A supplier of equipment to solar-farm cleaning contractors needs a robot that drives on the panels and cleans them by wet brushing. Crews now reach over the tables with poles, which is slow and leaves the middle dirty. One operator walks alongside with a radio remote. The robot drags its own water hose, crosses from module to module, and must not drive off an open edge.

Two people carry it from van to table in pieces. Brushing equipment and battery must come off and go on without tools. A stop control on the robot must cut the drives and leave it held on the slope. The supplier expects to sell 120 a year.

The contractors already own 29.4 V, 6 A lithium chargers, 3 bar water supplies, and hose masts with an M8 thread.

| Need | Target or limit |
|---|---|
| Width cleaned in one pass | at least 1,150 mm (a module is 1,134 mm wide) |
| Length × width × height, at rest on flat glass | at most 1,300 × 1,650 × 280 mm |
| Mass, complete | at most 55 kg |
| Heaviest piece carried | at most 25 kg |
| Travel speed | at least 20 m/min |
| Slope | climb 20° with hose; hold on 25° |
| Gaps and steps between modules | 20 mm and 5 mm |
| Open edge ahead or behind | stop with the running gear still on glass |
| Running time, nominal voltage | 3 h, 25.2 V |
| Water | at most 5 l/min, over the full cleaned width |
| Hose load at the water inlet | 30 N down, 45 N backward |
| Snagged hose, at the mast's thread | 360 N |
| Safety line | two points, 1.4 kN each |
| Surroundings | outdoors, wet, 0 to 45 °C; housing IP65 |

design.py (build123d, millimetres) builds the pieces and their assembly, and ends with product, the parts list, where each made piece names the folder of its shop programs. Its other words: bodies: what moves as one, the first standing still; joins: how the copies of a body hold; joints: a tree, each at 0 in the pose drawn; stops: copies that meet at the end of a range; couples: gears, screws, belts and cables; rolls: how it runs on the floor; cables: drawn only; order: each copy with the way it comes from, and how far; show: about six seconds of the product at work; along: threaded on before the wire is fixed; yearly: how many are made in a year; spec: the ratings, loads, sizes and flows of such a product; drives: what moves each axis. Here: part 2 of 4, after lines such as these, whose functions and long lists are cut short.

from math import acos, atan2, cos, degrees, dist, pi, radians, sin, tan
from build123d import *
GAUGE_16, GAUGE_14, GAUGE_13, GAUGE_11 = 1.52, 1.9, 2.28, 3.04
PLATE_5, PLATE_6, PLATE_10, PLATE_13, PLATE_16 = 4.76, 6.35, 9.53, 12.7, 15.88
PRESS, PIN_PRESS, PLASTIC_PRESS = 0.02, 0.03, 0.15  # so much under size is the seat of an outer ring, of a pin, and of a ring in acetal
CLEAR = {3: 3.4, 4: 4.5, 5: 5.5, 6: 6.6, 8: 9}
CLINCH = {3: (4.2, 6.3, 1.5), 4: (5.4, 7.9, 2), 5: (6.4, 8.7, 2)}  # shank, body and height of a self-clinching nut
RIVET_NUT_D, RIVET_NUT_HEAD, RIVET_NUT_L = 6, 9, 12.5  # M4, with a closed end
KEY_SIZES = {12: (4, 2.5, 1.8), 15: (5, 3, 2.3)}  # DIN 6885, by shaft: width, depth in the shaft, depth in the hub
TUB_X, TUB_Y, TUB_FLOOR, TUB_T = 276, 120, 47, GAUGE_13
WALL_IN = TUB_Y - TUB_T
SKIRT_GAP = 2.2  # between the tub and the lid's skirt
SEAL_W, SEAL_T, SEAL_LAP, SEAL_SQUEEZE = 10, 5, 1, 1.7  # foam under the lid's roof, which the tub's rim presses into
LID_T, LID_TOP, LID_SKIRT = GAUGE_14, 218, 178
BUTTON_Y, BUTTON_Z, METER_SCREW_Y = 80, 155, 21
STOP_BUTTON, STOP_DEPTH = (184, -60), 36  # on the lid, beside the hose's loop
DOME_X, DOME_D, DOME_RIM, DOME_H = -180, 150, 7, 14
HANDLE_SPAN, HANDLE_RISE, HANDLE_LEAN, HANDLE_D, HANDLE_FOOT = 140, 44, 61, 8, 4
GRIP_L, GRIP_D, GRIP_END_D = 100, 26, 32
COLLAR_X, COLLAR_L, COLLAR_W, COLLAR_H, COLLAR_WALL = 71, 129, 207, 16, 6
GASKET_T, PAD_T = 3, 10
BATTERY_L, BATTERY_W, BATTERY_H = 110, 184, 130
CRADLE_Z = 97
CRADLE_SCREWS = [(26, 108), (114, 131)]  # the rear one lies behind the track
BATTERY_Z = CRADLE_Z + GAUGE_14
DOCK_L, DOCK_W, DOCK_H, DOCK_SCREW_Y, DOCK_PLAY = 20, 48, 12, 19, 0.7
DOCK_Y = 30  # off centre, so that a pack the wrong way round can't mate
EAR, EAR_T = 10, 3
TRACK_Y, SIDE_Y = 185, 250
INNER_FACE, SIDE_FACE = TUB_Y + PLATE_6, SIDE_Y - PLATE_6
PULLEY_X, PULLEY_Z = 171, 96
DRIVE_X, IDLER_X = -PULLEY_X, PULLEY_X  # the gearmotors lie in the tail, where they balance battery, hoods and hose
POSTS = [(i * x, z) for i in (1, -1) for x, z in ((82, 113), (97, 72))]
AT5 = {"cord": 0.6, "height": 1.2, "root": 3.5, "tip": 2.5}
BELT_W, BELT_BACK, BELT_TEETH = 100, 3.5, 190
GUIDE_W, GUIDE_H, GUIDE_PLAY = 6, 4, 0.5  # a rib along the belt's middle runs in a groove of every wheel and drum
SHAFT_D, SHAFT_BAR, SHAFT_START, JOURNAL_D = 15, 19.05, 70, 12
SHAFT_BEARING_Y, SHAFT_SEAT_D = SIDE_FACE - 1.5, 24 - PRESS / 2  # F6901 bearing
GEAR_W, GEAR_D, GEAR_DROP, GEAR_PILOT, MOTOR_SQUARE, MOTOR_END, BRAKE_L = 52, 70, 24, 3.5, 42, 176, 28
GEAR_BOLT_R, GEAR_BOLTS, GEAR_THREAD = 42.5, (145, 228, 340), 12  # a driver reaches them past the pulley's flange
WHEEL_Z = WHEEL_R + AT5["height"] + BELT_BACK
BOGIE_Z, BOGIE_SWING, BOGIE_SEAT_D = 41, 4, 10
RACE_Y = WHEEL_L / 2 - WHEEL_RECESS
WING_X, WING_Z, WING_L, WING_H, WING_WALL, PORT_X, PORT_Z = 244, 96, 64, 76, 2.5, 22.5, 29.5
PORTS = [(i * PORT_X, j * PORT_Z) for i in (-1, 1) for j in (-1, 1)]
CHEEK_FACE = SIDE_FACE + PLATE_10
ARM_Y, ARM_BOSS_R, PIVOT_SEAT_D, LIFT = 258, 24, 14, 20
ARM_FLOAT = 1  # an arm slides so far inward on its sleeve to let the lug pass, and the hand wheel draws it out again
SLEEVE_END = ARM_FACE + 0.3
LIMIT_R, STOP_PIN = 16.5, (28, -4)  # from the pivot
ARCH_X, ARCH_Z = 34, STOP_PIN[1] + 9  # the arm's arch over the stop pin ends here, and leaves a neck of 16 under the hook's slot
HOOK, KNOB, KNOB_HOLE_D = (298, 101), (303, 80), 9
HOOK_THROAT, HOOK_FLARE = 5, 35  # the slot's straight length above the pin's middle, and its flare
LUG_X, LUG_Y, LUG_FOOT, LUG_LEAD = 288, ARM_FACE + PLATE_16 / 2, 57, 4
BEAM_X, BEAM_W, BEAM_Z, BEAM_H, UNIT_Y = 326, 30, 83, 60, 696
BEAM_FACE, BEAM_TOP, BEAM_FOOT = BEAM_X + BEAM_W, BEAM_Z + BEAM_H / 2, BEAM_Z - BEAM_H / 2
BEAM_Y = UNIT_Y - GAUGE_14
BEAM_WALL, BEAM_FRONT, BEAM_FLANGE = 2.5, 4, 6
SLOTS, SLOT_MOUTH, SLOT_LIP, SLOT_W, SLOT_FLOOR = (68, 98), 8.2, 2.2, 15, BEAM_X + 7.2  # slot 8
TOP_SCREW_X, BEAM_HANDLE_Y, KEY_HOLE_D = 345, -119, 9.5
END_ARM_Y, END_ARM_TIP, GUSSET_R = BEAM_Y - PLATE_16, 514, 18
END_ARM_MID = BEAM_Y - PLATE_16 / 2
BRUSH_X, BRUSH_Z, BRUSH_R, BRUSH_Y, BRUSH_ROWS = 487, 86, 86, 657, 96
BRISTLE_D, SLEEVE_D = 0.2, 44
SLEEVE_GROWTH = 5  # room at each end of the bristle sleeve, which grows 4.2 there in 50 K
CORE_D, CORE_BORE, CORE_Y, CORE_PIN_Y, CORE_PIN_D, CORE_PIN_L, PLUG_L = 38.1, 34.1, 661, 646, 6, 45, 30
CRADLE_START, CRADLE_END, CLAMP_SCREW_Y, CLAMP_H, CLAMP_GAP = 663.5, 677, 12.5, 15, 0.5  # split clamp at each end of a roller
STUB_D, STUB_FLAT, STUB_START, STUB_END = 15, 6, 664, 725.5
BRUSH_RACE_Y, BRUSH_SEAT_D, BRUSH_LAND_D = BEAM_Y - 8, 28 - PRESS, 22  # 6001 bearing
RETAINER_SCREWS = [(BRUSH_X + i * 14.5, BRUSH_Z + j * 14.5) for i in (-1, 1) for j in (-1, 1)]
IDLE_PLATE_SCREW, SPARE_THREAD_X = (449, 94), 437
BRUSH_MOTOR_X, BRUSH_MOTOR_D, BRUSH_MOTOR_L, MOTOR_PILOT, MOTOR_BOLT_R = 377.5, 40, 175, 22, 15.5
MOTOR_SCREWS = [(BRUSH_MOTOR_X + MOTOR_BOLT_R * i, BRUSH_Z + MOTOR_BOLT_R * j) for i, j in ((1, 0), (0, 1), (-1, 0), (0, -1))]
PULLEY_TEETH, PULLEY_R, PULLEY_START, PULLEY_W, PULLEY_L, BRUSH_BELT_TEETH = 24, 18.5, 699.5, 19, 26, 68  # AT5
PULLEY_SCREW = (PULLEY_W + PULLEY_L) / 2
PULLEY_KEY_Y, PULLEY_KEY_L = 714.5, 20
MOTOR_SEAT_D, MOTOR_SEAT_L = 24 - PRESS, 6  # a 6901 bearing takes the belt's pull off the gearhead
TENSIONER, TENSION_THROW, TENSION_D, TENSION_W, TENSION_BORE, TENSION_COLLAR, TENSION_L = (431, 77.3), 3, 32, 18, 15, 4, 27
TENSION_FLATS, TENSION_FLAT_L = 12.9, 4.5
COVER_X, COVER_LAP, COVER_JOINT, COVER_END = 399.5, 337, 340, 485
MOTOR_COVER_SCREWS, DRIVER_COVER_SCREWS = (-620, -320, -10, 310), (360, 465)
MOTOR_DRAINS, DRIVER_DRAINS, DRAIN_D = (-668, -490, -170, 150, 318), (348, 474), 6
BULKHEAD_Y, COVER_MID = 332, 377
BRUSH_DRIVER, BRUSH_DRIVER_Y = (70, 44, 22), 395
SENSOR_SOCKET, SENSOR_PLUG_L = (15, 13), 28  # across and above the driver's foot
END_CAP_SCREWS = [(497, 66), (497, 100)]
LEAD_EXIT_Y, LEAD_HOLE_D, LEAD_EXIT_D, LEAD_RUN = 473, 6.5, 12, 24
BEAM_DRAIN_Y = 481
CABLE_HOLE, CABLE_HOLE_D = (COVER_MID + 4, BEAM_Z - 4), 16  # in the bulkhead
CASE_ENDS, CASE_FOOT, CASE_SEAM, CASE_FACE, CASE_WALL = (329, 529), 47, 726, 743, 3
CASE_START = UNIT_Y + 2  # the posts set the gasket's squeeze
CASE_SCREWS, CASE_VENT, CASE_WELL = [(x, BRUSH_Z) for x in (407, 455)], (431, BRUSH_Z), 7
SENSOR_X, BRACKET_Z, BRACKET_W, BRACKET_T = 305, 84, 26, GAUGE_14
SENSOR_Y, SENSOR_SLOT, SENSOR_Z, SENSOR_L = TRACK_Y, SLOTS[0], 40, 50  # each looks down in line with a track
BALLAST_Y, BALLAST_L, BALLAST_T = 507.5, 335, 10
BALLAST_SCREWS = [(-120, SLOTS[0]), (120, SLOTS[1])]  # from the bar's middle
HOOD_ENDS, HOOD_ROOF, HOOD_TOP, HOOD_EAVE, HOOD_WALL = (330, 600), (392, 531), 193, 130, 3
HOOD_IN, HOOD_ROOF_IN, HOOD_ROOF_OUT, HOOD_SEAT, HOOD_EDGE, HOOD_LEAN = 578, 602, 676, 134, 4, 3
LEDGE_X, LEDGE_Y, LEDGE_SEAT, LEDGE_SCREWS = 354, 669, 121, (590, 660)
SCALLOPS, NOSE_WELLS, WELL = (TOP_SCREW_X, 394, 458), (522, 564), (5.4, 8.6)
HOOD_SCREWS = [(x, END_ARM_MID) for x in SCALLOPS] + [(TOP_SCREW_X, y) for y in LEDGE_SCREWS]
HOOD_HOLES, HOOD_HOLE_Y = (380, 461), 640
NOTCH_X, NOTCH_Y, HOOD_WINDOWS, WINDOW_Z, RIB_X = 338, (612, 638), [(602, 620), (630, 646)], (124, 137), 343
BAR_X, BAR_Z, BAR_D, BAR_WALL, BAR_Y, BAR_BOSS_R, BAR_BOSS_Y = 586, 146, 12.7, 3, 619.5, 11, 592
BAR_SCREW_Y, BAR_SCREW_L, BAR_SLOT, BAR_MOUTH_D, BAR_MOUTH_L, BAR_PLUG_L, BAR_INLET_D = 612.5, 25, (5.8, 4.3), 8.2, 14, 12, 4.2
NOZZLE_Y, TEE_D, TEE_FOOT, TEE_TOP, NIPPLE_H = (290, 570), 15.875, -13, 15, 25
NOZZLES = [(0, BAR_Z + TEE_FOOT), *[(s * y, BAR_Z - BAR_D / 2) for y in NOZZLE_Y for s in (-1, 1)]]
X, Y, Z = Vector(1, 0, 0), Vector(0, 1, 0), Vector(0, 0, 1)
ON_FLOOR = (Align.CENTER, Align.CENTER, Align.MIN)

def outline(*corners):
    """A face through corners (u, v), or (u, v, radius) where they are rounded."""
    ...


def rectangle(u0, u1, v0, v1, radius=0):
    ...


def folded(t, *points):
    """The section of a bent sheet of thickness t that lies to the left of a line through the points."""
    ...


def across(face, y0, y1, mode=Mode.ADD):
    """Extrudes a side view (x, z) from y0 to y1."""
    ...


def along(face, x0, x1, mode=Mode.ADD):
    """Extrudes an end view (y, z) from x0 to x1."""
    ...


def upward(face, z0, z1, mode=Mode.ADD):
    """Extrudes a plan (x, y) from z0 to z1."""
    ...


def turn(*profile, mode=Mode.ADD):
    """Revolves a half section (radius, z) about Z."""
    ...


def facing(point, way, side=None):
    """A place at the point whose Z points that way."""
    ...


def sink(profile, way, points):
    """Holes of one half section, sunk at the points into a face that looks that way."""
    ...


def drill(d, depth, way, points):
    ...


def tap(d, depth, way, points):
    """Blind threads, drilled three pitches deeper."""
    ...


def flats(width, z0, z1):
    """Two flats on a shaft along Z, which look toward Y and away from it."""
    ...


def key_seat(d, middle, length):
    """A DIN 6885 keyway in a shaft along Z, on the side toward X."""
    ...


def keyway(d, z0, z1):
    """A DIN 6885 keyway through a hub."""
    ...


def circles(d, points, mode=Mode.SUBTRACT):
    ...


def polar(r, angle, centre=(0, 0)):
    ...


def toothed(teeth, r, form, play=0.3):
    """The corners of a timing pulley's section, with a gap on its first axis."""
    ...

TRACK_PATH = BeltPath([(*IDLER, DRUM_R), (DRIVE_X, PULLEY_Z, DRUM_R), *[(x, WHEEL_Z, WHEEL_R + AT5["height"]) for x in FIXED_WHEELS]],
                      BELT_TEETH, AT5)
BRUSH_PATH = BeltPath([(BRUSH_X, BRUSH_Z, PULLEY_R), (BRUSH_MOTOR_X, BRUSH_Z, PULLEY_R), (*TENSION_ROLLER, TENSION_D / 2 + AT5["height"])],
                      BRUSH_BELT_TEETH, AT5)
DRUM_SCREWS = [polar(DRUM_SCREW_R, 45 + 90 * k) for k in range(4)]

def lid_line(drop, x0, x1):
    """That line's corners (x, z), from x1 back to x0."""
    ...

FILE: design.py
def make_mount_arm():
    """The unit hangs by its pin in the flared slot. Its weight lays the beam against the arm's tip, with the hand wheel's holes in line."""
    r, hook, knob = ARM_BOSS_R, (HOOK[0] - WING_X, HOOK[1] - WING_Z), (KNOB[0] - WING_X, KNOB[1] - WING_Z)
    tip, foot, slot, throat = BEAM_X - WING_X, knob[1] - 13, 8.2, hook[1] + HOOK_THROAT
    flare = slot / 2 + (r + 1 - throat) * tan(radians(HOOK_FLARE))
    with BuildPart() as arm:
        with BuildSketch(Plane.XZ):
            Circle(r)
            add(outline((0, 0), (r, 0), (r, ARCH_Z, 2), (ARCH_X, ARCH_Z, 4), (ARCH_X + 2, foot, 9), (tip, foot, 9), (tip, -6, 8),
                        (tip - 10, 12, 8), (42, r, 20), (0, r)))
            with Locations((hook[0], hook[1] + 15.1)):
                SlotCenterToCenter(30, slot, rotation=90, mode=Mode.SUBTRACT)
            add(outline((hook[0] - slot / 2, throat), (hook[0] + slot / 2, throat), (hook[0] + flare, r + 1), (hook[0] - flare, r + 1)),
                mode=Mode.SUBTRACT)
            for start in (-90, 90):
                SlotArc(Edge.make_circle(LIMIT_R, start_angle=start - LIFT + degrees(0.2 / LIMIT_R), end_angle=start + 10), 6.4, mode=Mode.SUBTRACT)
            circles(PIVOT_SEAT_D, [(0, 0)])
            circles(8, [knob])
        extrude(amount=PLATE_10 / 2, both=True)
        drill(5, r - ARCH_Z + 1, Z, [(STOP_PIN[0], 0, r)])  # M5, for the stop screw
    return arm.part


def make_pivot_sleeve():
    r, step, end = 5.98, ARM_Y - 1 - ARM_FLOAT - CHEEK_FACE, SLEEVE_END - CHEEK_FACE
    with BuildPart() as sleeve:
        turn((4.1, 0), (9, 0), (9, step), (r, step), (r, end - 0.3), (r - 0.3, end), (4.1, end))
    return sleeve.part


def lug_outline():
    return outline((BEAM_X, LUG_FOOT), (BEAM_X, BEAM_TOP), (LUG_X, BEAM_TOP, 10), (LUG_X, LUG_FOOT, 3))


def make_lug():
    with BuildPart() as lug:
        with BuildSketch(Plane.XZ):
            add(lug_outline())
            circles(8 - PIN_PRESS, [HOOK])
            circles(KNOB_HOLE_D, [KNOB])
        extrude(amount=PLATE_16 / 2, both=True)
        for s in (-1, 1):  # lead-ins that steer the unit down outside the arms
            face = s * PLATE_16 / 2
            along(outline((face, LUG_FOOT), (face - s * LUG_LEAD, LUG_FOOT), (face, LUG_FOOT + LUG_LEAD)), LUG_X, BEAM_X, Mode.SUBTRACT)
        tap(8, 16, X, [(BEAM_X, 0, z) for z in SLOTS])
    return lug.part


# ---- Brush unit


def beam_section():
    """The corners (x, z) of the extrusion's outside, with two T-slots, and of its two hollows."""
    lip, wall = BEAM_X + SLOT_LIP, SLOT_FLOOR + BEAM_WALL
    half = [(BEAM_X, SLOT_MOUTH / 2), (lip, SLOT_MOUTH / 2), (lip, SLOT_W / 2), (SLOT_FLOOR, SLOT_W / 2)]
    slots = [(x, z + dz) for z in SLOTS[::-1] for x, dz in half + [(x, -dz) for x, dz in half[::-1]]]
    outside = [(BEAM_X, BEAM_FOOT, 1.5), (BEAM_FACE, BEAM_FOOT, 0.5), (BEAM_FACE, BEAM_TOP, 0.5), (BEAM_X, BEAM_TOP, 1.5), *slots]
    hollows = [(wall, BEAM_FACE - BEAM_FRONT, BEAM_H / 2 - BEAM_FLANGE), (lip, SLOT_FLOOR, 5)]
    return outside, [[(x0, BEAM_Z - h, 1), (x1, BEAM_Z - h, 1), (x1, BEAM_Z + h, 1), (x0, BEAM_Z + h, 1)] for x0, x1, h in hollows]


def make_beam():
    outside, hollows = beam_section()
    with BuildPart() as beam:
        across(outline(*outside), -BEAM_Y, BEAM_Y)
        for hollow in hollows:
            across(outline(*hollow), -BEAM_Y, BEAM_Y, Mode.SUBTRACT)
        ties = [(y, z) for y in (-END_ARM_MID, BULKHEAD_Y, END_ARM_MID) for z in SLOTS]
        drill(CLEAR[5], BEAM_FRONT, X, [(BEAM_FACE, y, z) for y, z in ties])
        drill(KEY_HOLE_D, 12, -X, [(BEAM_X, y, z) for y, z in ties])  # the heads pass in to the front wall
        drill(CLEAR[6], BEAM_W, X, [(BEAM_FACE, s * LUG_Y, z) for s in (-1, 1) for z in SLOTS])  # for the key of the lugs' screws
        drill(LEAD_HOLE_D, 12, -X, [(BEAM_X, s * (SENSOR_Y - LEAD_RUN), SLOTS[1]) for s in (-1, 1)])
        drill(LEAD_HOLE_D, 12, -X, [(BEAM_X, BEAM_DRAIN_Y, SLOTS[0])])
        drill(LEAD_EXIT_D, BEAM_FRONT, X, [(BEAM_FACE, LEAD_EXIT_Y, BEAM_Z)])
        drill(3, BEAM_FRONT, X, [(BEAM_FACE, BRUSH_DRIVER_Y + i * (BRUSH_DRIVER[0] + EAR) / 2, BEAM_Z) for i in (-1, 1)])
        drill(4, BEAM_FRONT, X, [(BEAM_FACE, y, z) for y, z in END_CAP_SCREWS])
        drill(4, BEAM_FLANGE, Z, [(TOP_SCREW_X, s * y, BEAM_TOP) for s in (-1, 1) for y in (*LEDGE_SCREWS, END_ARM_MID)])
        drill(5, BEAM_FLANGE, Z, [(TOP_SCREW_X, BEAM_HANDLE_Y + i * HANDLE_SPAN / 2, BEAM_TOP) for i in (-1, 1)])
        drill(4, BEAM_FLANGE, -Z, [(TOP_SCREW_X, y, BEAM_FOOT) for y in MOTOR_COVER_SCREWS + DRIVER_COVER_SCREWS])
    return beam.part


def arm_outline(x0):
    return [(x0, BEAM_FOOT), (END_ARM_TIP, BEAM_FOOT, 12), (END_ARM_TIP, BEAM_TOP, 12), (x0, BEAM_TOP)]


def arm_holes(s):
    """The seat of a 6001 bearing and the threads of the end arm on side s."""
    r, land = BRUSH_SEAT_D / 2, BRUSH_LAND_D / 2
    sink([(0, 0), (r + 0.4, 0), (r, -0.4), (r, -8), (land, -8), (land, -PLATE_16), (0, -PLATE_16)], s * Y, [(BRUSH_X, s * BEAM_Y, BRUSH_Z)])
    drill(4, PLATE_16, s * Y, [(x, s * BEAM_Y, z) for x, z in RETAINER_SCREWS])
    tap(5, 9.5, -X, [(BEAM_FACE, s * END_ARM_MID, z) for z in SLOTS])
    tap(4, 10.5, Z, [(x, s * END_ARM_MID, BEAM_TOP) for x in (*SCALLOPS[1:], SPARE_THREAD_X)])


def make_drive_arm():
    r, pilot = MOTOR_SEAT_D / 2, MOTOR_PILOT / 2
    with BuildPart() as arm:
        across(outline(*arm_outline(BEAM_FACE)), -BEAM_Y, -END_ARM_Y)
        arm_holes(-1)
        sink([(0, 0), (r + 0.4, 0), (r, -0.4), (r, -MOTOR_SEAT_L), (pilot, -MOTOR_SEAT_L), (pilot, -PLATE_16), (0, -PLATE_16)], -Y,
             [(BRUSH_MOTOR_X, -BEAM_Y, BRUSH_Z)])
        drill(CLEAR[4], PLATE_16, -Y, [(x, -BEAM_Y, z) for x, z in MOTOR_SCREWS])
        drill(4, PLATE_16, -Y, [(x, -BEAM_Y, z) for x, z in CASE_SCREWS])
        drill(6, PLATE_16, -Y, [(TENSIONER[0], -BEAM_Y, TENSIONER[1])])
    return arm.part


def idle_arm_plan():
    toe, root = END_ARM_Y - GUSSET_R, BEAM_FACE + 3
    return outline((BEAM_FACE, toe), (root, toe), (root, END_ARM_Y, GUSSET_R), (END_ARM_TIP, END_ARM_Y), (END_ARM_TIP, BEAM_Y), (BEAM_FACE, BEAM_Y))


def make_idle_arm():
    with BuildPart() as arm:
        upward(idle_arm_plan(), BEAM_FOOT, BEAM_TOP)
        across(outline(*arm_outline(BEAM_FACE)), END_ARM_Y - GUSSET_R, BEAM_Y, Mode.INTERSECT)
        arm_holes(1)
        drill(4, PLATE_16, Y, [(IDLE_PLATE_SCREW[0], BEAM_Y, IDLE_PLATE_SCREW[1])])
    return arm.part


def make_drive_end_plate():
    """Closes the beam's end and the back of the belt case, and keeps both bearings in their seats."""
    with BuildPart() as plate:
        with BuildSketch(Plane.XZ):
            add(outline((BEAM_X, CASE_FOOT, 3), (CASE_ENDS[1], CASE_FOOT, 8), (CASE_ENDS[1], BEAM_TOP, 26), (BEAM_X, BEAM_TOP)))
            circles(CLEAR[4], [*RETAINER_SCREWS, *CASE_SCREWS, *MOTOR_SCREWS])
            circles(CLEAR[6], [TENSIONER])
            circles(20, [(x, BRUSH_Z) for x in (BRUSH_X, BRUSH_MOTOR_X)])
        extrude(amount=GAUGE_14 / 2, both=True)
    return plate.part


def make_idle_end_plate():
    """Closes the beam's end and keeps the bearing in its seat."""
    with BuildPart() as plate:
        with BuildSketch(Plane.XZ):
            add(outline(*arm_outline(BEAM_X)))
            with Locations(*[(BEAM_X, z) for z in SLOTS]):
                RectangleRounded(2 * (SLOT_FLOOR - BEAM_X), SLOT_MOUTH, 2, mode=Mode.SUBTRACT)
            circles(CLEAR[4], [*RETAINER_SCREWS, IDLE_PLATE_SCREW])
            circles(20, [(BRUSH_X, BRUSH_Z)])
        extrude(amount=GAUGE_14 / 2, both=True)
    return plate.part


def make_tension_eccentric():
    """The roller is set against the collar in retaining compound, and the flats take a 13 mm spanner."""
    r = TENSION_BORE / 2 - 0.02
    with BuildPart() as eccentric:
        turn((0, 0), (SHAFT_BAR / 2, 0), (SHAFT_BAR / 2, TENSION_COLLAR), (r, TENSION_COLLAR), (r, TENSION_L - 0.5), (r - 0.5, TENSION_L), (0, TENSION_L))
        flats(TENSION_FLATS, TENSION_L - TENSION_FLAT_L, TENSION_L)
        drill(CLEAR[6], TENSION_L, Z, [(-TENSION_THROW, 0, TENSION_L)])
    return eccentric.part


def cover(y0, y1, screws, drains):
    # A drained splash guard, with a bead of sealant in its top seam. Motor, driver and plugs under it are each sealed by themselves
    t = GAUGE_16
    across(folded(t, (COVER_LAP, BEAM_FOOT - t), (COVER_X, BEAM_FOOT - t), (COVER_X, BEAM_TOP), (BEAM_FACE + 0.2, BEAM_TOP)), y0, y1)
    drill(CLEAR[4], t, Z, [(TOP_SCREW_X, y, BEAM_FOOT) for y in screws])
    drill(DRAIN_D, t, Z, [(COVER_MID, y, BEAM_FOOT) for y in drains])


def make_motor_cover():
    with BuildPart() as part:
        cover(0.4 - END_ARM_Y, COVER_JOINT - 0.4, MOTOR_COVER_SCREWS, MOTOR_DRAINS)
        drill(CLEAR[4], GAUGE_16, Z, [(COVER_MID, BULKHEAD_Y, BEAM_TOP)])
    return part.part


def make_driver_cover():
    with BuildPart() as part:
        cover(COVER_JOINT, COVER_END, DRIVER_COVER_SCREWS, DRIVER_DRAINS)
    return part.part


def cover_room(x0):
    x1, top = COVER_X - GAUGE_16 - 0.3, BEAM_TOP - GAUGE_16
    return [(x0, BEAM_FOOT + 0.3), (x1, BEAM_FOOT + 0.3, 2.5), (x1, top, 2.5), (x0, top)]


def make_bulkhead():
    with BuildPart() as bulkhead:
        across(outline(*cover_room(BEAM_FACE)), -PLATE_10 / 2, PLATE_10 / 2)
        drill(CABLE_HOLE_D, PLATE_10, Y, [(CABLE_HOLE[0], PLATE_10 / 2, CABLE_HOLE[1])])
        tap(5, 9.5, -X, [(BEAM_FACE, 0, z) for z in SLOTS])
        tap(4, 10, Z, [(COVER_MID, 0, BEAM_TOP - GAUGE_16)])
    return bulkhead.part


def make_end_cap():
    t, face = GAUGE_16, COVER_END - GAUGE_16
    with BuildPart() as cap:
        upward(folded(t, (BEAM_FACE, COVER_END + 20), (BEAM_FACE, face), (COVER_X, face)), BEAM_FOOT, BEAM_TOP)
        across(outline(*cover_room(BEAM_FACE)), face, COVER_END + 20, Mode.INTERSECT)
        drill(16.4, t, Y, [(COVER_MID, COVER_END, BEAM_Z)])
        drill(CLEAR[4], t, X, [(BEAM_FACE + t, y, z) for y, z in END_CAP_SCREWS])
    return cap.part


def make_roller_core():
    with BuildPart() as core:
        Cylinder(CORE_D / 2, 2 * CORE_Y)
        Hole(CORE_BORE / 2)
        drill(CORE_PIN_D, CORE_D, X, [(CORE_D / 2, 0, s * CORE_PIN_Y) for s in (-1, 0, 1)])
    return core.part


def make_roller_plug():
    """Bonded and pinned in the core, it ends in a half collar for the stub. Z runs outward from the robot's middle, as on the stubs."""
    r, rim, start = CORE_BORE / 2 - 0.07, CORE_D / 2, CORE_Y - PLUG_L
    with BuildPart() as plug:
        turn((0, start), (r - 1, start), (r, start + 1), (r, CORE_Y), (rim, CORE_Y), (rim, CRADLE_END - 0.5), (rim - 0.5, CRADLE_END), (0, CRADLE_END))
        drill(STUB_D, CRADLE_END - CRADLE_START, Z, [(0, 0, CRADLE_END)])
        upward(rectangle(0, CORE_D, -CORE_D, CORE_D), CRADLE_START, CRADLE_END, Mode.SUBTRACT)
        drill(5, rim, X, [(0, s * CLAMP_SCREW_Y, STUB_START + PLATE_13 / 2) for s in (-1, 1)])
        drill(CORE_PIN_D, CORE_D, X, [(rim, 0, CORE_PIN_Y)])
    return plug.part


def make_roller_clamp():
    # Bears on the stub's flat and draws the half collar onto it. With both clamps off, the roller drops out between its stubs
    half, notch = CLAMP_SCREW_Y + 5.5, STUB_D / 2 + 0.3
    side = [(CLAMP_H, half, 1), (CLAMP_GAP, half, 1), (CLAMP_GAP, notch), (STUB_FLAT, notch, 1.5)]
    with BuildPart() as clamp:
        upward(outline(*side, *[(c[0], -c[1], *c[2:]) for c in side[::-1]]), 0, PLATE_13)
        drill(CLEAR[5], CLAMP_H, X, [(CLAMP_H, s * CLAMP_SCREW_Y, PLATE_13 / 2) for s in (-1, 1)])
    return clamp.part


def stub(shoulder, end):
    r, journal = STUB_D / 2 - 0.01, JOURNAL_D / 2
    turn((0, STUB_START), (r - 0.6, STUB_START), (r, STUB_START + 0.6), (r, shoulder), (journal, shoulder), (journal, end - 0.6),
         (journal - 0.6, end), (0, end))
    upward(rectangle(STUB_FLAT, STUB_D, -r, r), STUB_START, CRADLE_END + 1, Mode.SUBTRACT)


def make_drive_stub():
    with BuildPart() as part:
        stub(BRUSH_RACE_Y, STUB_END)
        key_seat(JOURNAL_D, PULLEY_KEY_Y, PULLEY_KEY_L)
    return part.part


def make_idle_stub():
    with BuildPart() as part:
        stub(BRUSH_RACE_Y - 0.8, BEAM_Y - 0.5)
    return part.part


def case_outline(inset):
    (x0, x1), low, high = CASE_ENDS, 8 - inset, 26 - inset
    return outline((x0 + inset, CASE_FOOT + inset, low), (x1 - inset, CASE_FOOT + inset, low), (x1 - inset, BEAM_TOP - inset, high),
                   (x0 + inset, BEAM_TOP - inset, high))


def case_posts(points, y0, y1, d):
    with Locations(*[facing((x, -y0, z), -Y) for x, z in points]):
        Cylinder(d / 2, y1 - y0, align=ON_FLOOR)


def case_ring(y0, y1):
    with BuildPart() as part:
        across(case_outline(0), -y1, -y0)
        across(case_outline(CASE_WALL), -y1, -y0, Mode.SUBTRACT)
    return part.part


def make_belt_case():
    return case_ring(CASE_START, CASE_SEAM)


def make_case_gasket():
    return case_ring(CASE_START - GASKET_T, CASE_START)


def make_belt_case_lid():
    with BuildPart() as lid:
        across(case_outline(0), -CASE_FACE, -CASE_SEAM)
        chamfer(lid.faces().sort_by(Axis.Y)[0].edges(), 1.2)
        across(case_outline(CASE_WALL + 0.3), -CASE_SEAM, 2.4 - CASE_SEAM)  # a lip that locates it in the case
        across(case_outline(CASE_WALL + 2.1), CASE_WALL - CASE_FACE, 2.4 - CASE_SEAM, Mode.SUBTRACT)
        case_posts([*CASE_SCREWS, CASE_VENT], CASE_FACE - CASE_WELL - CASE_WALL, CASE_FACE, 13)
        case_posts(CASE_SCREWS, UNIT_Y, CASE_FACE, 10)
        drill(CLEAR[4], CASE_FACE - UNIT_Y, -Y, [(x, -CASE_FACE, z) for x, z in CASE_SCREWS])
        drill(5, CASE_WELL + CASE_WALL, -Y, [(CASE_VENT[0], -CASE_FACE, CASE_VENT[1])])
        drill(8.4, CASE_WELL, -Y, [(x, -CASE_FACE, z) for x, z in (*CASE_SCREWS, CASE_VENT)])
    return lid.part


def make_sensor_bracket():
    t = BRACKET_T
    with BuildPart() as bracket:
        across(folded(t, (SENSOR_X - 11, BRACKET_Z), (BEAM_X, BRACKET_Z), (BEAM_X, SLOTS[1] + 9)), -BRACKET_W / 2, BRACKET_W / 2)
        drill(12.4, t, Z, [(SENSOR_X, 0, BRACKET_Z + t)])
        drill(CLEAR[5], t, X, [(BEAM_X, 0, SLOTS[1])])
    return bracket.part


def make_ballast_bar():
    """It lies on the beam's slotted face. The wide hole leaves the beam's drain open."""
    with BuildPart() as bar:
        along(rectangle(-BALLAST_L / 2, BALLAST_L / 2, BEAM_FOOT, BEAM_TOP, 2), -BALLAST_T, 0)
        drill(CLEAR[5], BALLAST_T, X, [(0, y, z) for y, z in BALLAST_SCREWS])
        drill(10, BALLAST_T, X, [(0, BEAM_DRAIN_Y - BALLAST_Y, SLOTS[0])])
    return bar.part


def hood_form(wall, y0):
    """The hood's faceted form less a wall, with round edges, from y0 outward."""
    (x0, x1), (r0, r1), lean, low = HOOD_ENDS, HOOD_ROOF, (HOOD_EAVE - BEAM_TOP) * tan(radians(HOOD_LEAN)), 2 * BEAM_TOP - HOOD_EAVE
    side = outline((x0 - lean, low), (x1 + lean, low), (x1 - lean, HOOD_EAVE), (r1, HOOD_TOP), (r0, HOOD_TOP), (x0 + lean, HOOD_EAVE))
    end = outline((y0 - lean, low), (UNIT_Y + lean, low), (UNIT_Y - lean, HOOD_EAVE), (HOOD_ROOF_OUT, HOOD_TOP),
                  (y0 + HOOD_ROOF_IN - HOOD_IN, HOOD_TOP), (y0 + lean, HOOD_EAVE))
    with BuildPart() as form:
        across(Face(side.wire().offset_2d(-HOOD_EDGE)), y0, UNIT_Y)
        along(Face(end.wire().offset_2d(-HOOD_EDGE)), x0, x1, Mode.INTERSECT)
        offset(amount=HOOD_EDGE - wall)
        split(bisect_by=Plane.XY.offset(BEAM_TOP))
    return form.part


def flared(face, z0, mode):
    """Rises from z0 past the hood's roof, and widens as the hood's walls lean."""
    extrude(Plane.XY.offset(z0) * face, HOOD_TOP + 5 - z0, dir=Z, taper=-HOOD_LEAN, mode=mode)


def hood_recesses(wall):
    """Cuts the ledge, its notch and the wells, each grown by a wall."""
    x0, well = HOOD_ENDS[0] - 20, 0.8 * wall
    flared(rectangle(x0, LEDGE_X + wall, HOOD_IN - 90, LEDGE_Y + wall, 2 + wall), HOOD_EAVE - wall, Mode.SUBTRACT)
    flared(rectangle(x0, NOTCH_X + wall, NOTCH_Y[0] - wall, NOTCH_Y[1] + wall, 2 + wall), BEAM_TOP, Mode.SUBTRACT)
    for x, y, floor, (a, b) in [*[(x, END_ARM_MID, HOOD_SEAT, WELL) for x in SCALLOPS + NOSE_WELLS],
                                *[(TOP_SCREW_X, y, LEDGE_SEAT, (4.3, 4.3)) for y in LEDGE_SCREWS]]:
        ends = [(floor - well, well), (HOOD_TOP + 5, well + 0.7)]
        loft([Face(Wire.make_ellipse(b + more, a + more, Plane((x, y, z), Y, Z))) for z, more in ends], mode=Mode.SUBTRACT)


def hood_room():
    """The hood's hollow. It is open toward the roller, and leaves a pillar under each screw."""
    with BuildPart() as room:
        add(hood_form(HOOD_WALL, HOOD_IN - 80))
        hood_recesses(HOOD_WALL)
        flared(rectangle(HOOD_ENDS[0] - 20, LEDGE_X + HOOD_WALL - 1, HOOD_IN - 90, HOOD_IN + HOOD_WALL), BEAM_TOP, Mode.SUBTRACT)
        drill(10, HOOD_SEAT - BEAM_TOP, -Z, [(x, y, BEAM_TOP) for x, y in HOOD_SCREWS])
    return room.part


def make_left_hood():
    form, room, r, bar_end = hood_form(0, HOOD_IN), hood_room(), BAR_BOSS_R, BAR_Y + 0.5
    eave = Vector(HOOD_ENDS[0], HOOD_HOLE_Y, HOOD_EAVE)
    slope = (Vector(HOOD_ROOF[0], HOOD_HOLE_Y, HOOD_TOP) - eave).normalized()
    with BuildPart() as hood:
        add(form)
        hood_recesses(0)
        add(room, mode=Mode.SUBTRACT)
        for x in SCALLOPS + NOSE_WELLS:  # blunts the lips of each well
            upward(rectangle(x - 3.8, x + 3.8, END_ARM_MID, UNIT_Y), HOOD_SEAT, HOOD_TOP, Mode.SUBTRACT)
        for x0, x1, z in ((HOOD_ENDS[0], SCALLOPS[0], HOOD_SEAT + 3), (NOSE_WELLS[1], HOOD_ENDS[1], HOOD_SEAT + 21)):  # and those on the slopes
            upward(rectangle(x0, x1, END_ARM_MID - 6, UNIT_Y), z, HOOD_TOP, Mode.SUBTRACT)
        across(outline((BAR_X - r, HOOD_EAVE), (BAR_X + r, HOOD_EAVE), (BAR_X + r, BAR_Z + r, r - 1), (BAR_X - r, BAR_Z + r)),
               BAR_BOSS_Y, bar_end + HOOD_WALL)  # the spray bar's socket
        drill(BAR_D + 0.3, bar_end - HOOD_IN, Y, [(BAR_X, bar_end, BAR_Z)])
        with BuildSketch(Plane.XY.offset(HOOD_EAVE)) as slot, Locations((BAR_X, BAR_SCREW_Y)):  # its cross screw bears on both sides of the bar
            SlotOverall(*BAR_SLOT, rotation=90)
        extrude(slot.sketch, BAR_SCREW_L + 0.5, mode=Mode.SUBTRACT)
        across(outline((RIB_X, HOOD_EAVE - 1), (LEDGE_X + 2, HOOD_EAVE - 1), (LEDGE_X + 2, WINDOW_Z[1]), (RIB_X, WINDOW_Z[1], 2)),
               HOOD_WINDOWS[0][1], HOOD_WINDOWS[1][0])  # a rib between the ledge's two windows
        for y0, y1 in HOOD_WINDOWS:
            along(rectangle(y0, y1, *WINDOW_Z), RIB_X, LEDGE_X + HOOD_WALL + 1, Mode.SUBTRACT)
        drill(9, HOOD_WALL, Z, [(HOOD_HOLES[1], HOOD_HOLE_Y, HOOD_TOP)])
        with BuildSketch(Plane(eave + slope * ((HOOD_HOLES[0] - eave.X) / slope.X), slope, slope.cross(Y))) as opening:
            Ellipse(6.5, 4.5)
        extrude(opening.sketch, HOOD_WALL + 2, both=True, mode=Mode.SUBTRACT)
        drill(CLEAR[4], HOOD_SEAT - BEAM_TOP, -Z, [(x, y, BEAM_TOP) for x, y in HOOD_SCREWS + [(x, END_ARM_MID) for x in NOSE_WELLS]])
    return hood.part


def make_right_hood():
    left = make_left_hood()
    with BuildPart() as hood:
        add(left)
        mirror(about=Plane.XZ, mode=Mode.REPLACE)
    return hood.part


def make_spray_bar():
    with BuildPart() as bar:
        with BuildSketch(Plane.XZ):
            Circle(BAR_D / 2)
            Circle(BAR_D / 2 - BAR_WALL, mode=Mode.SUBTRACT)
        extrude(amount=BAR_Y, both=True)
        for s in (-1, 1):
            drill(8, BAR_MOUTH_L + BAR_PLUG_L, s * Y, [(0, s * BAR_Y, 0)])  # M8, for the end plugs
            drill(BAR_MOUTH_D, BAR_MOUTH_L, s * Y, [(0, s * BAR_Y, 0)])
            drill(4, BAR_D, -Z, [(0, s * BAR_SCREW_Y, -BAR_D / 2)])  # M4, through both walls
        drill(6, BAR_D / 2, -Z, [(0, y, -BAR_D / 2) for y, _ in NOZZLES[1:]])  # M6, for the outer nozzles
        drill(BAR_INLET_D, BAR_D, Z, [(0, 0, BAR_D / 2)])
    return bar.part

def make_inlet_tee():
    """Silver-soldered round the bar's middle, it bridges the inlet hole, and takes the hose nipple above and a nozzle below."""
    with BuildPart() as tee:
        with Locations((0, 0, TEE_FOOT)):
            Cylinder(TEE_D / 2, TEE_TOP - TEE_FOOT, align=ON_FLOOR)
        drill(BAR_D + 0.1, TEE_D, Y, [(0, TEE_D / 2, 0)])
        drill(8, TEE_TOP, Z, [(0, 0, TEE_TOP)])
        drill(6, -TEE_FOOT, -Z, [(0, 0, TEE_FOOT)])
    return tee.part


# ---- Bought parts

HEADS = {"ISO7380": {3: (5.7, 1.65, 2), 4: (7.6, 2.2, 2.5), 5: (9.5, 2.75, 3), 6: (10.5, 3.3, 4), 8: (14, 4.4, 5)},  # across, high, key
         "ISO4762": {3: (5.5, 3, 2.5), 4: (7, 4, 3), 5: (8.5, 5, 4), 6: (10, 6, 5), 8: (13, 8, 6)}, "ISO10642": {4: (8.96, 2.48, 2.5)},
         "ISO4017": {5: (8, 3.5, 0), 6: (10, 4, 0)}, "ISO4026": {4: (4, 0, 2), 8: (8, 0, 4)}}
SCREW_NAMES = {"ISO7380": "Button screw", "ISO4762": "Cap screw", "ISO10642": "Countersunk screw", "ISO4017": "Hexagon bolt", "ISO4026": "Set screw"}
# Bore, outside, width, inner ring, and the grams of each ring
BEARINGS = {"608": (8, 22, 7, 12.5, 4, 8), "6001": (12, 28, 8, 17.1, 6, 15), "6901": (12, 24, 6, 15.8, 3, 8), "F6901": (12, 24, 6, 15.8, 4, 11),
            "6904": (20, 37, 9, 25.5, 12, 25)}


def hexagon(width, z0, z1, mode=Mode.ADD):
    upward(outline(*[polar(width / 3 ** 0.5, 60 * k) for k in range(6)]), z0, z1, mode)


def make_screw(standard, d, length):
    head, high, key = HEADS[standard][d]
    shank = [(0, -length), (0.38 * d, -length), (d / 2, 0.12 * d - length)]
    with BuildPart() as screw:
        if standard == "ISO7380":
            turn(*shank, (d / 2, 0), (head / 2, 0), (head / 2, 0.15 * high), (0.43 * head, 0.52 * high), (0.23 * head, high), (0, high))
        elif standard == "ISO4762":
            turn(*shank, (d / 2, 0), (head / 2, 0), (head / 2, 0.9 * high), (0.45 * head, high), (0, high))
        elif standard == "ISO10642":
            turn(*shank, (d / 2, -high), (head / 2, 0), (0, 0))
        else:
            turn(*shank, (d / 2, 0), (0, 0))
        if key:
            top = high if standard in ("ISO7380", "ISO4762") else 0
            hexagon(key, top - 0.4 * d, top, Mode.SUBTRACT)
        else:
            hexagon(head, 0, high)
    return screw.part


def turned(*profile):
    with BuildPart() as part:
        turn(*profile)
    return part.part


def ring(bore, d, length):
    return turned((bore / 2, 0), (d / 2, 0), (d / 2, length), (bore / 2, length))


def make_tapping_screw():
    return turned((0, -9.5), (0.3, -9.5), (1.45, -7.2), (1.45, 0), (2.75, 0), (2.75, 1.4), (1.8, 2.4), (0, 2.4))


def make_nut(d, width, high):
    with BuildPart() as nut:
        hexagon(width, 0, high)
        Hole(d / 2)
    return nut.part


def make_clinch_nut(d):
    shank, body, high = CLINCH[d]
    return turned((d / 2, -0.9), (shank / 2, -0.9), (shank / 2, 0), (body / 2, 0), (body / 2, high), (d / 2, high))


def make_blind_clinch_nut():
    shank, body, _ = CLINCH[5]
    return turned((2.5, -0.9), (shank / 2, -0.9), (shank / 2, 0), (body / 2, 0), (body / 2, 2), (3.4, 2), (3.4, 11), (0, 11), (0, 8), (2.5, 8))


def make_rivet_nut():
    # The fold that setting raises behind the wall is left off
    r, head = RIVET_NUT_D / 2, RIVET_NUT_HEAD / 2
    return turned((2.3, SKIRT_GAP), (head - 1, SKIRT_GAP), (head, SKIRT_GAP - 1), (head, 0), (r, 0), (r, -RIVET_NUT_L), (0, -RIVET_NUT_L), (0, 1.5 - RIVET_NUT_L),
                  (2, 1.5 - RIVET_NUT_L), (2, -3), (2.3, -3))


def make_pin(d, length, bore=0):
    return turned((bore / 2, 0), (0.4 * d, 0), (d / 2, 0.1 * d), (d / 2, length - 0.1 * d), (0.4 * d, length), (bore / 2, length))


def make_key(shaft, length):
    width = KEY_SIZES[shaft][0]
    with BuildPart() as key:
        with BuildSketch(Plane.YZ):
            SlotOverall(length - 0.2, width, rotation=90)
        extrude(amount=width)
    return key.part


def make_inner_ring(size):
    bore, _, width, shoulder, *_ = BEARINGS[size]
    return ring(bore, shoulder, width)


def make_outer_ring(size):
    _, d, width, shoulder, *_ = BEARINGS[size]
    flange = [(d / 2 + 1.25, 0), (d / 2 + 1.25, 1.5), (d / 2, 1.5)] if size.startswith("F") else [(d / 2 - 0.3, 0), (d / 2, 0.3)]
    return turned((shoulder / 2 + 0.3, 0), *flange, (d / 2, width - 0.3), (d / 2 - 0.3, width), (shoulder / 2 + 0.3, width))


def make_bush(bore, flange, length):
    r = bore / 2 + 0.02
    return turned((r, 1 - length), (bore / 2 + 1, 1 - length), (bore / 2 + 1, 0), (flange / 2, 0), (flange / 2, 1), (r, 1))


def make_grommet(hole, wall):
    r = hole / 2
    return turned((r - 1, -wall), (r + 0.15, -wall), (r + 0.15, 0), (r + 0.75, 0), (r + 0.75, 1), (r - 1, 1))


def make_lip_seal():
    return turned((12, 0), (12, 5), (10.5, 5), (10.5, 1.5), (9, 1.5), (8.6, 4.5), (7.3, 3.8), (8, 0))


def make_lid_seal():
    """It lies under the lid's roof all round, and is pressed face-on: the skirt passes nothing on its way down."""
    x, y = TUB_X + SEAL_LAP, TUB_Y + SEAL_LAP
    with BuildPart() as seal:
        across(outline(*lid_line(LID_T, -x, x), *lid_line(LID_T + SEAL_T, -x, x)[::-1]), -y, y)
        upward(rectangle(SEAL_W - x, x - SEAL_W, SEAL_W - y, y - SEAL_W), TUB_FLOOR, LID_TOP, Mode.SUBTRACT)
    return seal.part


def make_track_belt():
    # The rib is notched at every tooth so that it bends; it is drawn plain
    with BuildPart() as belt:
        across(TRACK_PATH.section(BELT_BACK), -BELT_W / 2, BELT_W / 2)
        across(Face(TRACK_PATH.loop(BELT_BACK / 2), [TRACK_PATH.loop(-GUIDE_H)]), -GUIDE_W / 2, GUIDE_W / 2)
    return belt.part


def make_brush_belt():
    with BuildPart() as belt:
        across(BRUSH_PATH.section(1.5), -8, 8)
    return belt.part


def make_brush_pulley():
    with BuildPart() as pulley:
        upward(outline(*toothed(PULLEY_TEETH, PULLEY_R, AT5)), 1, PULLEY_W - 1)
        turn((0, 0), (21, 0), (21, 1), (13, 1), (13, PULLEY_W - 1), (21, PULLEY_W - 1), (21, PULLEY_W), (13, PULLEY_W), (13, PULLEY_L), (0, PULLEY_L))
        Hole(JOURNAL_D / 2)
        keyway(JOURNAL_D, 0, PULLEY_L)
        drill(4, 13, X, [(13, 0, PULLEY_SCREW)])
    return pulley.part


def make_track_gearmotor():
    """Both faces are alike, with a pilot and three tapped bosses. The brake sits at the motor's tail."""
    half, ears = MOTOR_SQUARE / 2, [polar(GEAR_BOLT_R, angle) for angle in GEAR_BOLTS]
    with BuildPart() as motor:
        with BuildSketch(Plane.XZ):
            Circle(GEAR_D / 2)
            for ear in ears:
                SlotCenterPoint((0.75 * ear[0], 0.75 * ear[1]), ear, 13)
        extrude(amount=GEAR_W / 2, both=True)
        Cylinder(SHAFT_SEAT_D / 2 - 0.02, GEAR_W + 2 * GEAR_PILOT, rotation=(90, 0, 0))
        along(rectangle(-half, half, -GEAR_DROP - half, half - GEAR_DROP, 8), -20, MOTOR_END - BRAKE_L)
        along(rectangle(-half - 1, half + 1, -GEAR_DROP - half - 1, half + 1 - GEAR_DROP, 4), 52, 60)
        along(Pos(0, -GEAR_DROP) * Face(Wire.make_circle(half - 1)), MOTOR_END - BRAKE_L, MOTOR_END)
        drill(25.2, GEAR_W - 5, Y, [(0, GEAR_W / 2 - 2.5, 0)])
        drill(20.5, 2 * GEAR_W, Y, [(0, GEAR_W, 0)])
        for s in (-1, 1):
            drill(5, GEAR_THREAD, s * Y, [(x, s * GEAR_W / 2, z) for x, z in ears])
    return motor.part


def make_track_gear_output():
    with BuildPart() as quill:
        Cylinder(12.5, GEAR_W - 6)
        Hole(SHAFT_D / 2)
        keyway(SHAFT_D, -GEAR_W, GEAR_W)
    return quill.part


def make_brush_gearmotor():
    r, pilot, bore = BRUSH_MOTOR_D / 2, MOTOR_PILOT / 2 - 0.03, JOURNAL_D / 2 + 0.1
    with BuildPart() as motor:
        turn((0, -BRUSH_MOTOR_L), (r - 2, -BRUSH_MOTOR_L), (r, 2 - BRUSH_MOTOR_L), (r, -50), (r - 1, -50), (r - 1, -48), (r, -48), (r, 0), (pilot, 0),
             (pilot, 3), (bore, 3), (bore, -20), (0, -20))
        drill(4, 9, Z, [(x - BRUSH_MOTOR_X, z - BRUSH_Z, 0) for x, z in MOTOR_SCREWS])
    return motor.part


def make_brush_motor_shaft():
    r, end = JOURNAL_D / 2, STUB_END - END_ARM_Y
    with BuildPart() as shaft:
        turn((0, -19.9), (r, -19.9), (r, end - 0.5), (r - 0.5, end), (0, end))
        key_seat(JOURNAL_D, PULLEY_KEY_Y - END_ARM_Y, PULLEY_KEY_L)
    return shaft.part


def make_bristle_sleeve():
    # The brush maker tufts it on a polypropylene tube, which does not swell in water; each row of bristles is drawn as one leaf
    step, root = 360 / BRUSH_ROWS, SLEEVE_D / 2
    rows = [polar(r, step * k + side * degrees(BRISTLE_D / 2 / r)) for k in range(BRUSH_ROWS)
            for r, side in ((root, -1), (BRUSH_R, -1), (BRUSH_R, 1), (root, 1))]
    with BuildPart() as sleeve:
        upward(outline(*rows), -BRUSH_Y, BRUSH_Y)
        Hole(CORE_D / 2 + 0.1)
        with BuildSketch(Plane.YZ):  # three pins drive it; the middle one locates it, and the slots let it grow both ways
            Circle(CORE_PIN_D / 2 + 0.1)
            with Locations((0, -CORE_PIN_Y), (0, CORE_PIN_Y)):
                SlotCenterToCenter(2 * SLEEVE_GROWTH, CORE_PIN_D + 0.2, rotation=90)
        extrude(amount=BRUSH_R + 1, both=True, mode=Mode.SUBTRACT)
    return sleeve.part


def make_handle():
    half = HANDLE_SPAN / 2
    with BuildPart() as handle:
        with BuildLine() as path:
            FilletPolyline((-half, 10.5, HANDLE_FOOT), (-half, HANDLE_LEAN, HANDLE_RISE), (half, HANDLE_LEAN, HANDLE_RISE), (half, 10.5, HANDLE_FOOT),
                           radius=14)
        with BuildSketch(Plane(path.line @ 0, z_dir=path.line % 0)):
            Circle(HANDLE_D / 2)
        sweep(path=path.line)
        with BuildSketch(), Locations((-half, 4.5), (half, 4.5)):
            SlotCenterToCenter(9, 14, rotation=90)
        extrude(amount=HANDLE_FOOT)
        drill(CLEAR[5], HANDLE_FOOT, Z, [(s * half, 0, HANDLE_FOOT) for s in (-1, 1)])
    return handle.part


def make_handle_grip():
    h = GRIP_L / 2
    half = [(GRIP_D / 2, h - 16, 8), (GRIP_END_D / 2, h - 8, 3), (GRIP_END_D / 2, h, 3), (HANDLE_D / 2, h)]
    return turned(*half, *[(c[0], -c[1], *c[2:]) for c in half[::-1]])


def make_hand_wheel():
    with BuildPart() as wheel:
        turn((0, -25), (3.2, -25), (4, -24.2), (4, 0), (8, 0), (8, 4), (20, 4, 2), (20, 14, 3), (0, 14))
        drill(9, 10, Z, [(*polar(12.5, 45 + 90 * k), 14) for k in range(4)])
    return wheel.part


def make_thumb_screw():
    with BuildPart() as screw:
        turn((0, -8), (2, -8), (2.5, -7.5), (2.5, 0), (5, 0), (5, 4), (10, 4, 1), (10, 13, 2), (0, 13))
        drill(4, 9, Z, [(*polar(11, 45 * k), 13) for k in range(8)])
    return screw.part


def make_eye_bolt():
    with BuildPart() as bolt:
        turn((0, -13), (3.2, -13), (4, -12.2), (4, 0), (10, 0), (10, 2), (6.5, 5), (0, 5))
        with Locations((0, 0, 15)):
            Torus(11, 3.5, rotation=(0, 90, 0))
    return bolt.part


def make_button():
    return turned((0, -36), (9, -36), (9, -14), (10, -14), (10, 0), (11.5, 0), (11.5, 1.5), (10, 3), (8, 3), (8, 6, 1.5), (0, 6))


def make_stop_button():
    return turned((0, -STOP_DEPTH), (9, -STOP_DEPTH), (9, -14), (10, -14), (10, 0), (14, 0), (14, 3), (9, 3), (9, 12), (20, 12), (20, 25, 5), (0, 25))


def make_brush_socket():
    return turned((0, -20), (7, -20), (7, -12), (10, -12), (10, 0), (13, 0), (13, 3), (10, 3), (10, 13), (0, 13))


def make_brush_plug():
    return turned((0, 10), (10, 10), (10, 0.5), (13, 0.5, 1), (13, 16, 1), (11, 16), (11, 32), (8, 42), (8, 54, 2), (0, 54))


def make_charge_socket():
    return turned((0, -16), (5, -16), (5, -10), (8, -10), (8, 0), (10, 0), (10, 3), (8, 3), (8, 18, 2), (0, 18))


def make_vent_plug():
    return turned((3, -9), (8, -9), (8, 0), (10, 0), (10, 6, 2), (0, 6), (0, 4), (3, 4))


def make_beam_connector():
    with BuildPart() as connector:
        turn((0, -8), (8, -8), (8, 0), (10, 0), (10, 4), (7.5, 4), (7.5, 12), (9, 12), (9, 31, 4), (0, 31))
        with Locations(facing((0, 0, 21), X)):
            Cylinder(7, 28, align=ON_FLOOR)
    return connector.part


def make_antenna_dome():
    r = DOME_D / 2
    return turned((0, -14), (10, -14), (10, 0), (r, 0), (r, 3, 1), (r - DOME_RIM, 3), (r - DOME_RIM - 3, DOME_H - 3, 6), (r / 2, DOME_H, 200), (0, DOME_H))


def make_meter():
    with BuildPart() as meter:
        upward(rectangle(-25, 25, -10, 10, 2), 0, 5)
        upward(rectangle(-15, 15, -6, 6, 1.5), -14, 0)
        upward(rectangle(-16, 16, -6, 6, 1), 4.5, 5, Mode.SUBTRACT)
        drill(3, 4.4, -Z, [(s * METER_SCREW_Y, 0, 0) for s in (-1, 1)])
    return meter.part


def make_unit(length, width, height, *_):
    """A boxed electrical unit with a fixing ear at each end."""
    with BuildPart() as unit:
        upward(rectangle(-length / 2, length / 2, -width / 2, width / 2, 3), 0, height)
        upward(rectangle(-length / 2 - EAR, length / 2 + EAR, -8, 8, 3), 0, EAR_T)
        drill(CLEAR[3], EAR_T, Z, [(s * (length + EAR) / 2, 0, EAR_T) for s in (-1, 1)])
    return unit.part


def make_brush_driver():
    """It has an M8 socket for each edge sensor."""
    unit, (side, high) = make_unit(*BRUSH_DRIVER), SENSOR_SOCKET
    with BuildPart() as driver:
        add(unit)
        with Locations(*[facing((BRUSH_DRIVER[0] / 2, s * side, high), X) for s in (-1, 1)]):
            Cylinder(4, 8, align=ON_FLOOR)
    return driver.part


def make_battery():
    with BuildPart() as battery:
        upward(rectangle(-BATTERY_L / 2, BATTERY_L / 2, -BATTERY_W / 2, BATTERY_W / 2, 6), 0, BATTERY_H)
        chamfer(battery.faces().sort_by(Axis.Z)[0].edges(), 2.5)
        x, y = DOCK_L / 2 + DOCK_PLAY, DOCK_W / 2 + DOCK_PLAY
        upward(rectangle(-x, x, DOCK_Y - y, DOCK_Y + y, 2), 0, DOCK_H, Mode.SUBTRACT)
        chamfer(battery.faces().sort_by(Axis.Z)[0].inner_wires()[0].edges(), 1.5)
        upward(rectangle(-30, 30, -40, 40, 8), BATTERY_H - 16, BATTERY_H, Mode.SUBTRACT)
        upward(rectangle(-8, 8, -41, 41), BATTERY_H - 5, BATTERY_H)  # its grip
    return battery.part


def make_battery_dock():
    with BuildPart() as dock:
        upward(rectangle(-DOCK_L / 2, DOCK_L / 2, -DOCK_W / 2, DOCK_W / 2, 2), 0, DOCK_H)
        chamfer(dock.faces().sort_by(Axis.Z)[-1].edges(), 1.5)
        upward(rectangle(-6, 6, -12, 12, 3), -6, 0)
        drill(3, 8, -Z, [(0, s * DOCK_SCREW_Y, 0) for s in (-1, 1)])
    return dock.part


def make_t_nut():
    with BuildPart() as nut:
        upward(rectangle(-7, 7, -7, 7), -SLOT_LIP - 4.5, -SLOT_LIP)
        upward(rectangle(-7, 7, -3.9, 3.9), -SLOT_LIP, -0.6)
        Hole(2.5)
    return nut.part


def make_edge_sensor():
    return turned((0, 0), (6, 0), (6, 44), (5, 44), (5, SENSOR_L), (0, SENSOR_L))


def make_sensor_plug():
    return turned((0, 8), (4, 8), (4, 2), (5.5, 2), (5.5, SENSOR_PLUG_L - 6), (3.5, SENSOR_PLUG_L), (0, SENSOR_PLUG_L))


def make_case_vent():
    return turned((1.2, -5), (2.3, -5), (2.55, -4), (2.55, 0), (4, 0), (4, 6, 1), (0, 6), (0, 3), (1.2, 3))


def make_bearing_cap():
    return turned((10.2, -GAUGE_14), (10.2, 0), (11, 0), (9, 1.5), (0, 2), (0, -0.6), (9, -0.6), (9, -GAUGE_14))


def make_nozzle():
    with BuildPart() as nozzle:
        turn((0, -BAR_WALL), (3, -BAR_WALL), (3, 0), (4, 0), (4, 13), (3, 15), (0, 15))
        hexagon(9, 0, 4)
        sink([(0, 0), (0.7, 0), (0.7, -2), (1.8, -3), (1.8, -20), (0, -20)], Z, [(0, 0, 15)])
    return nozzle.part


def make_hose_nipple():
    with BuildPart() as nipple:
        turn((2, -8), (4, -8), (4, 0), (5.5, 0), (5.5, 11), (4.5, 12), (4.5, 15), (7, 16), (7, NIPPLE_H - 2), (6, NIPPLE_H), (3, NIPPLE_H), (3, 3),
             (2, 2))
        hexagon(13, 0, 6)
        Hole(2)
    return nipple.part


# ---- Where each copy goes, in the order of assembly

places, bodies, joins, joints, couples, stops, drives, cables = {}, {"chassis": []}, [], [], [], [], [], []
screws = {}


class Steps(list):
    """Steps of assembly for copies of one body, placed in a frame."""

    def __init__(self, body="chassis", frame=Location()):
        self.body, self.frame = body, frame

    def point(self, *point):
        return [round(v, 3) for v in (self.frame * Pos(*point)).position]

    def way(self, way):
        return [round(v, 4) for v in (self.frame * Pos(way)).position - self.frame.position]

    def fit(self, piece, spots, body=None):
        known = places.setdefault(piece, [])
        names = [f"{piece}-{len(known) + k + 1}" for k in range(len(spots))]
        known += [self.frame * spot for spot in spots]
        bodies.setdefault(body or self.body, []).extend(names)
        return names

    def step(self, names, way=None, travel=60, **more):
        self.append({"put": names, **({"from": self.way(way), "travel": travel} if way else {}), **more})
        return names

    def put(self, piece, spots, way=None, travel=60, body=None, **more):
        return self.step(self.fit(piece, spots, body), way, travel, **more)

    def screw(self, standard, d, length, way, points, body=None, deep=0):
        piece = f"{SCREW_NAMES[standard]} M{d}x{length}" + " with nylon patch" * ((standard, d) != ("ISO4026", 8))
        screws[piece] = standard, d, length
        return self.put(piece, [facing(p, way) for p in points], way, deep + length + 4, body)

    def bearing(self, size, spot, way, inner, outer, seat):
        rings = self.fit(f"Bearing {size} inner ring", [spot], inner) + self.fit(f"Bearing {size} outer ring", [spot], outer)
        join(rings[1:], seat, "press")
        return self.step(rings, way, 20)

    def panel(self, piece, spot, nut, t):
        """A part that goes through a wall of thickness t, and its nut."""
        out = (spot * Pos(Z)).position - spot.position
        names = self.put(piece, [spot], out, 45)
        self.put(nut, [spot * Pos(0, 0, -t) * Rot(180, 0, 0)], -out, 40)
        return names

    def handle(self, spot, way):
        names = self.fit("Handle", [spot]) + self.fit("Handle grip", [spot * facing((0, HANDLE_LEAN, HANDLE_RISE), X)])
        self.step(names, way, 70)
        self.screw("ISO7380", 5, 12, way, [(spot * Pos(i * HANDLE_SPAN / 2, 0, HANDLE_FOOT)).position for i in (-1, 1)])

    def aside(self, body=None):
        return Steps(body or self.body, self.frame)

    def group(self, name, steps, way=None, travel=60, **more):
        self.append({"group": name, "steps": list(steps)})
        self.step(["@" + name], way, travel, **more)


def join(names, other, how):
    joins.extend([name, other[0], how] for name in names)


def hinge(name, on, at, axis=(0, 1, 0), **more):
    joints.append({"name": name, "type": "hinge", "on": on, "moves": name, "at": list(at), "axis": list(axis), **more})


def on_axis(x, z, s, angle=0):
    """A frame on an axis along Y, at the robot's middle, whose Z runs toward side s."""
    return facing((x, 0, z), s * Y, Vector(cos(radians(angle)), 0, sin(radians(angle))))


def at(frame, z, flip=False):
    return frame * Pos(0, 0, z) * Rot(180 * flip, 0, 0)


def radial(frame):
    return (frame * Pos(X)).position - frame.position


def key_place(frame, shaft, z):
    return frame * Pos(shaft / 2 - KEY_SIZES[shaft][1], 0, z)


def close_drum(steps, frame, way, y):
    steps.screw("ISO10642", 4, 12, way, [(frame * Pos(u, v, y)).position for u, v in DRUM_SCREWS])


def road_wheel(order, name, carrier, x, s, axle, ends, spacers, wall, length, travel):
    """A wheel on its axle, screwed on through a wall. The outer spacer comes last, since it covers the flats that hold the axle."""
    steps, frame, out = Steps(carrier), on_axis(x, WHEEL_Z, s), s * Y
    wheel = steps.put("Road wheel", [at(frame, TRACK_Y)], body=name)
    steps.put(axle, [at(frame, TRACK_Y)], out, 130)
    for i in (-1, 1):
        steps.bearing("608", at(frame, TRACK_Y + i * RACE_Y, i > 0), i * out, carrier, name, wheel)
    steps.put(spacers[0], [at(frame, ends[0])], -out, 25)
    order.group(name, steps, out, travel)
    order.screw("ISO7380", 5, length, -out, [(x, s * (ends[0] - wall), WHEEL_Z)])
    hinge(name, carrier, (x, s * TRACK_Y, WHEEL_Z))
    return wheel[0], order.put(spacers[1], [at(frame, ends[1], True)], out, 25)[0]


def track_frame(order, side, s):
    """Inner plate, posts and wings."""
    steps, out = Steps(), s * Y
    plate = steps.put("Inner plate", [Pos(0, s * (TUB_Y + PLATE_6 / 2), 0)])
    join(steps.put("Lip seal", [facing((DRIVE_X, s * (INNER_FACE - 5), PULLEY_Z), out)], out, 12), plate, "press")
    join(steps.put("Bogie bush", [facing((0, s * INNER_FACE, BOGIE_Z), out)], out, 12), plate, "press")
    order.group(f"{side} inner plate", steps, out)
    order.put("Post", [facing((x, s * TRACK_Y, z), out) for x, z in POSTS], out)
    order.screw("ISO7380", 6, 20, -out, [(x, s * WALL_IN, z) for x, z in POSTS])
    order.put("Wing", [facing((i * WING_X, s * TUB_Y, WING_Z), out) for i in (-1, 1)], out)
    order.screw("ISO7380", 5, 12, -out, [(i * WING_X + x, s * WALL_IN, WING_Z + z) for i in (-1, 1) for x, z in PORTS])


def battery_tray(order):
    """It goes in before the tracks, which would stand in the way of a driver."""
    # Clinch nuts and standoffs are pressed in, and hold by the sheet that flows into their groove
    steps = Steps()
    tray = steps.put("Battery tray", [Location()])
    for s in (-1, 1):
        join(steps.put("Clinch nut M4", [facing((x, s * (WALL_IN - GAUGE_14), z), -s * Y) for x, z in CRADLE_SCREWS], -s * Y, 10), tray, "press")
    steps.put("Battery dock", [Pos(COLLAR_X, DOCK_Y, BATTERY_Z)], Z)
    steps.screw("ISO7380", 3, 6, -Z, [(COLLAR_X, DOCK_Y + s * DOCK_SCREW_Y, CRADLE_Z) for s in (-1, 1)])
    order.group("battery tray", steps, Z, 140)
    for s in (-1, 1):
        order.screw("ISO7380", 4, 8, s * Y, [(x, s * TUB_Y, z) for x, z in CRADLE_SCREWS])
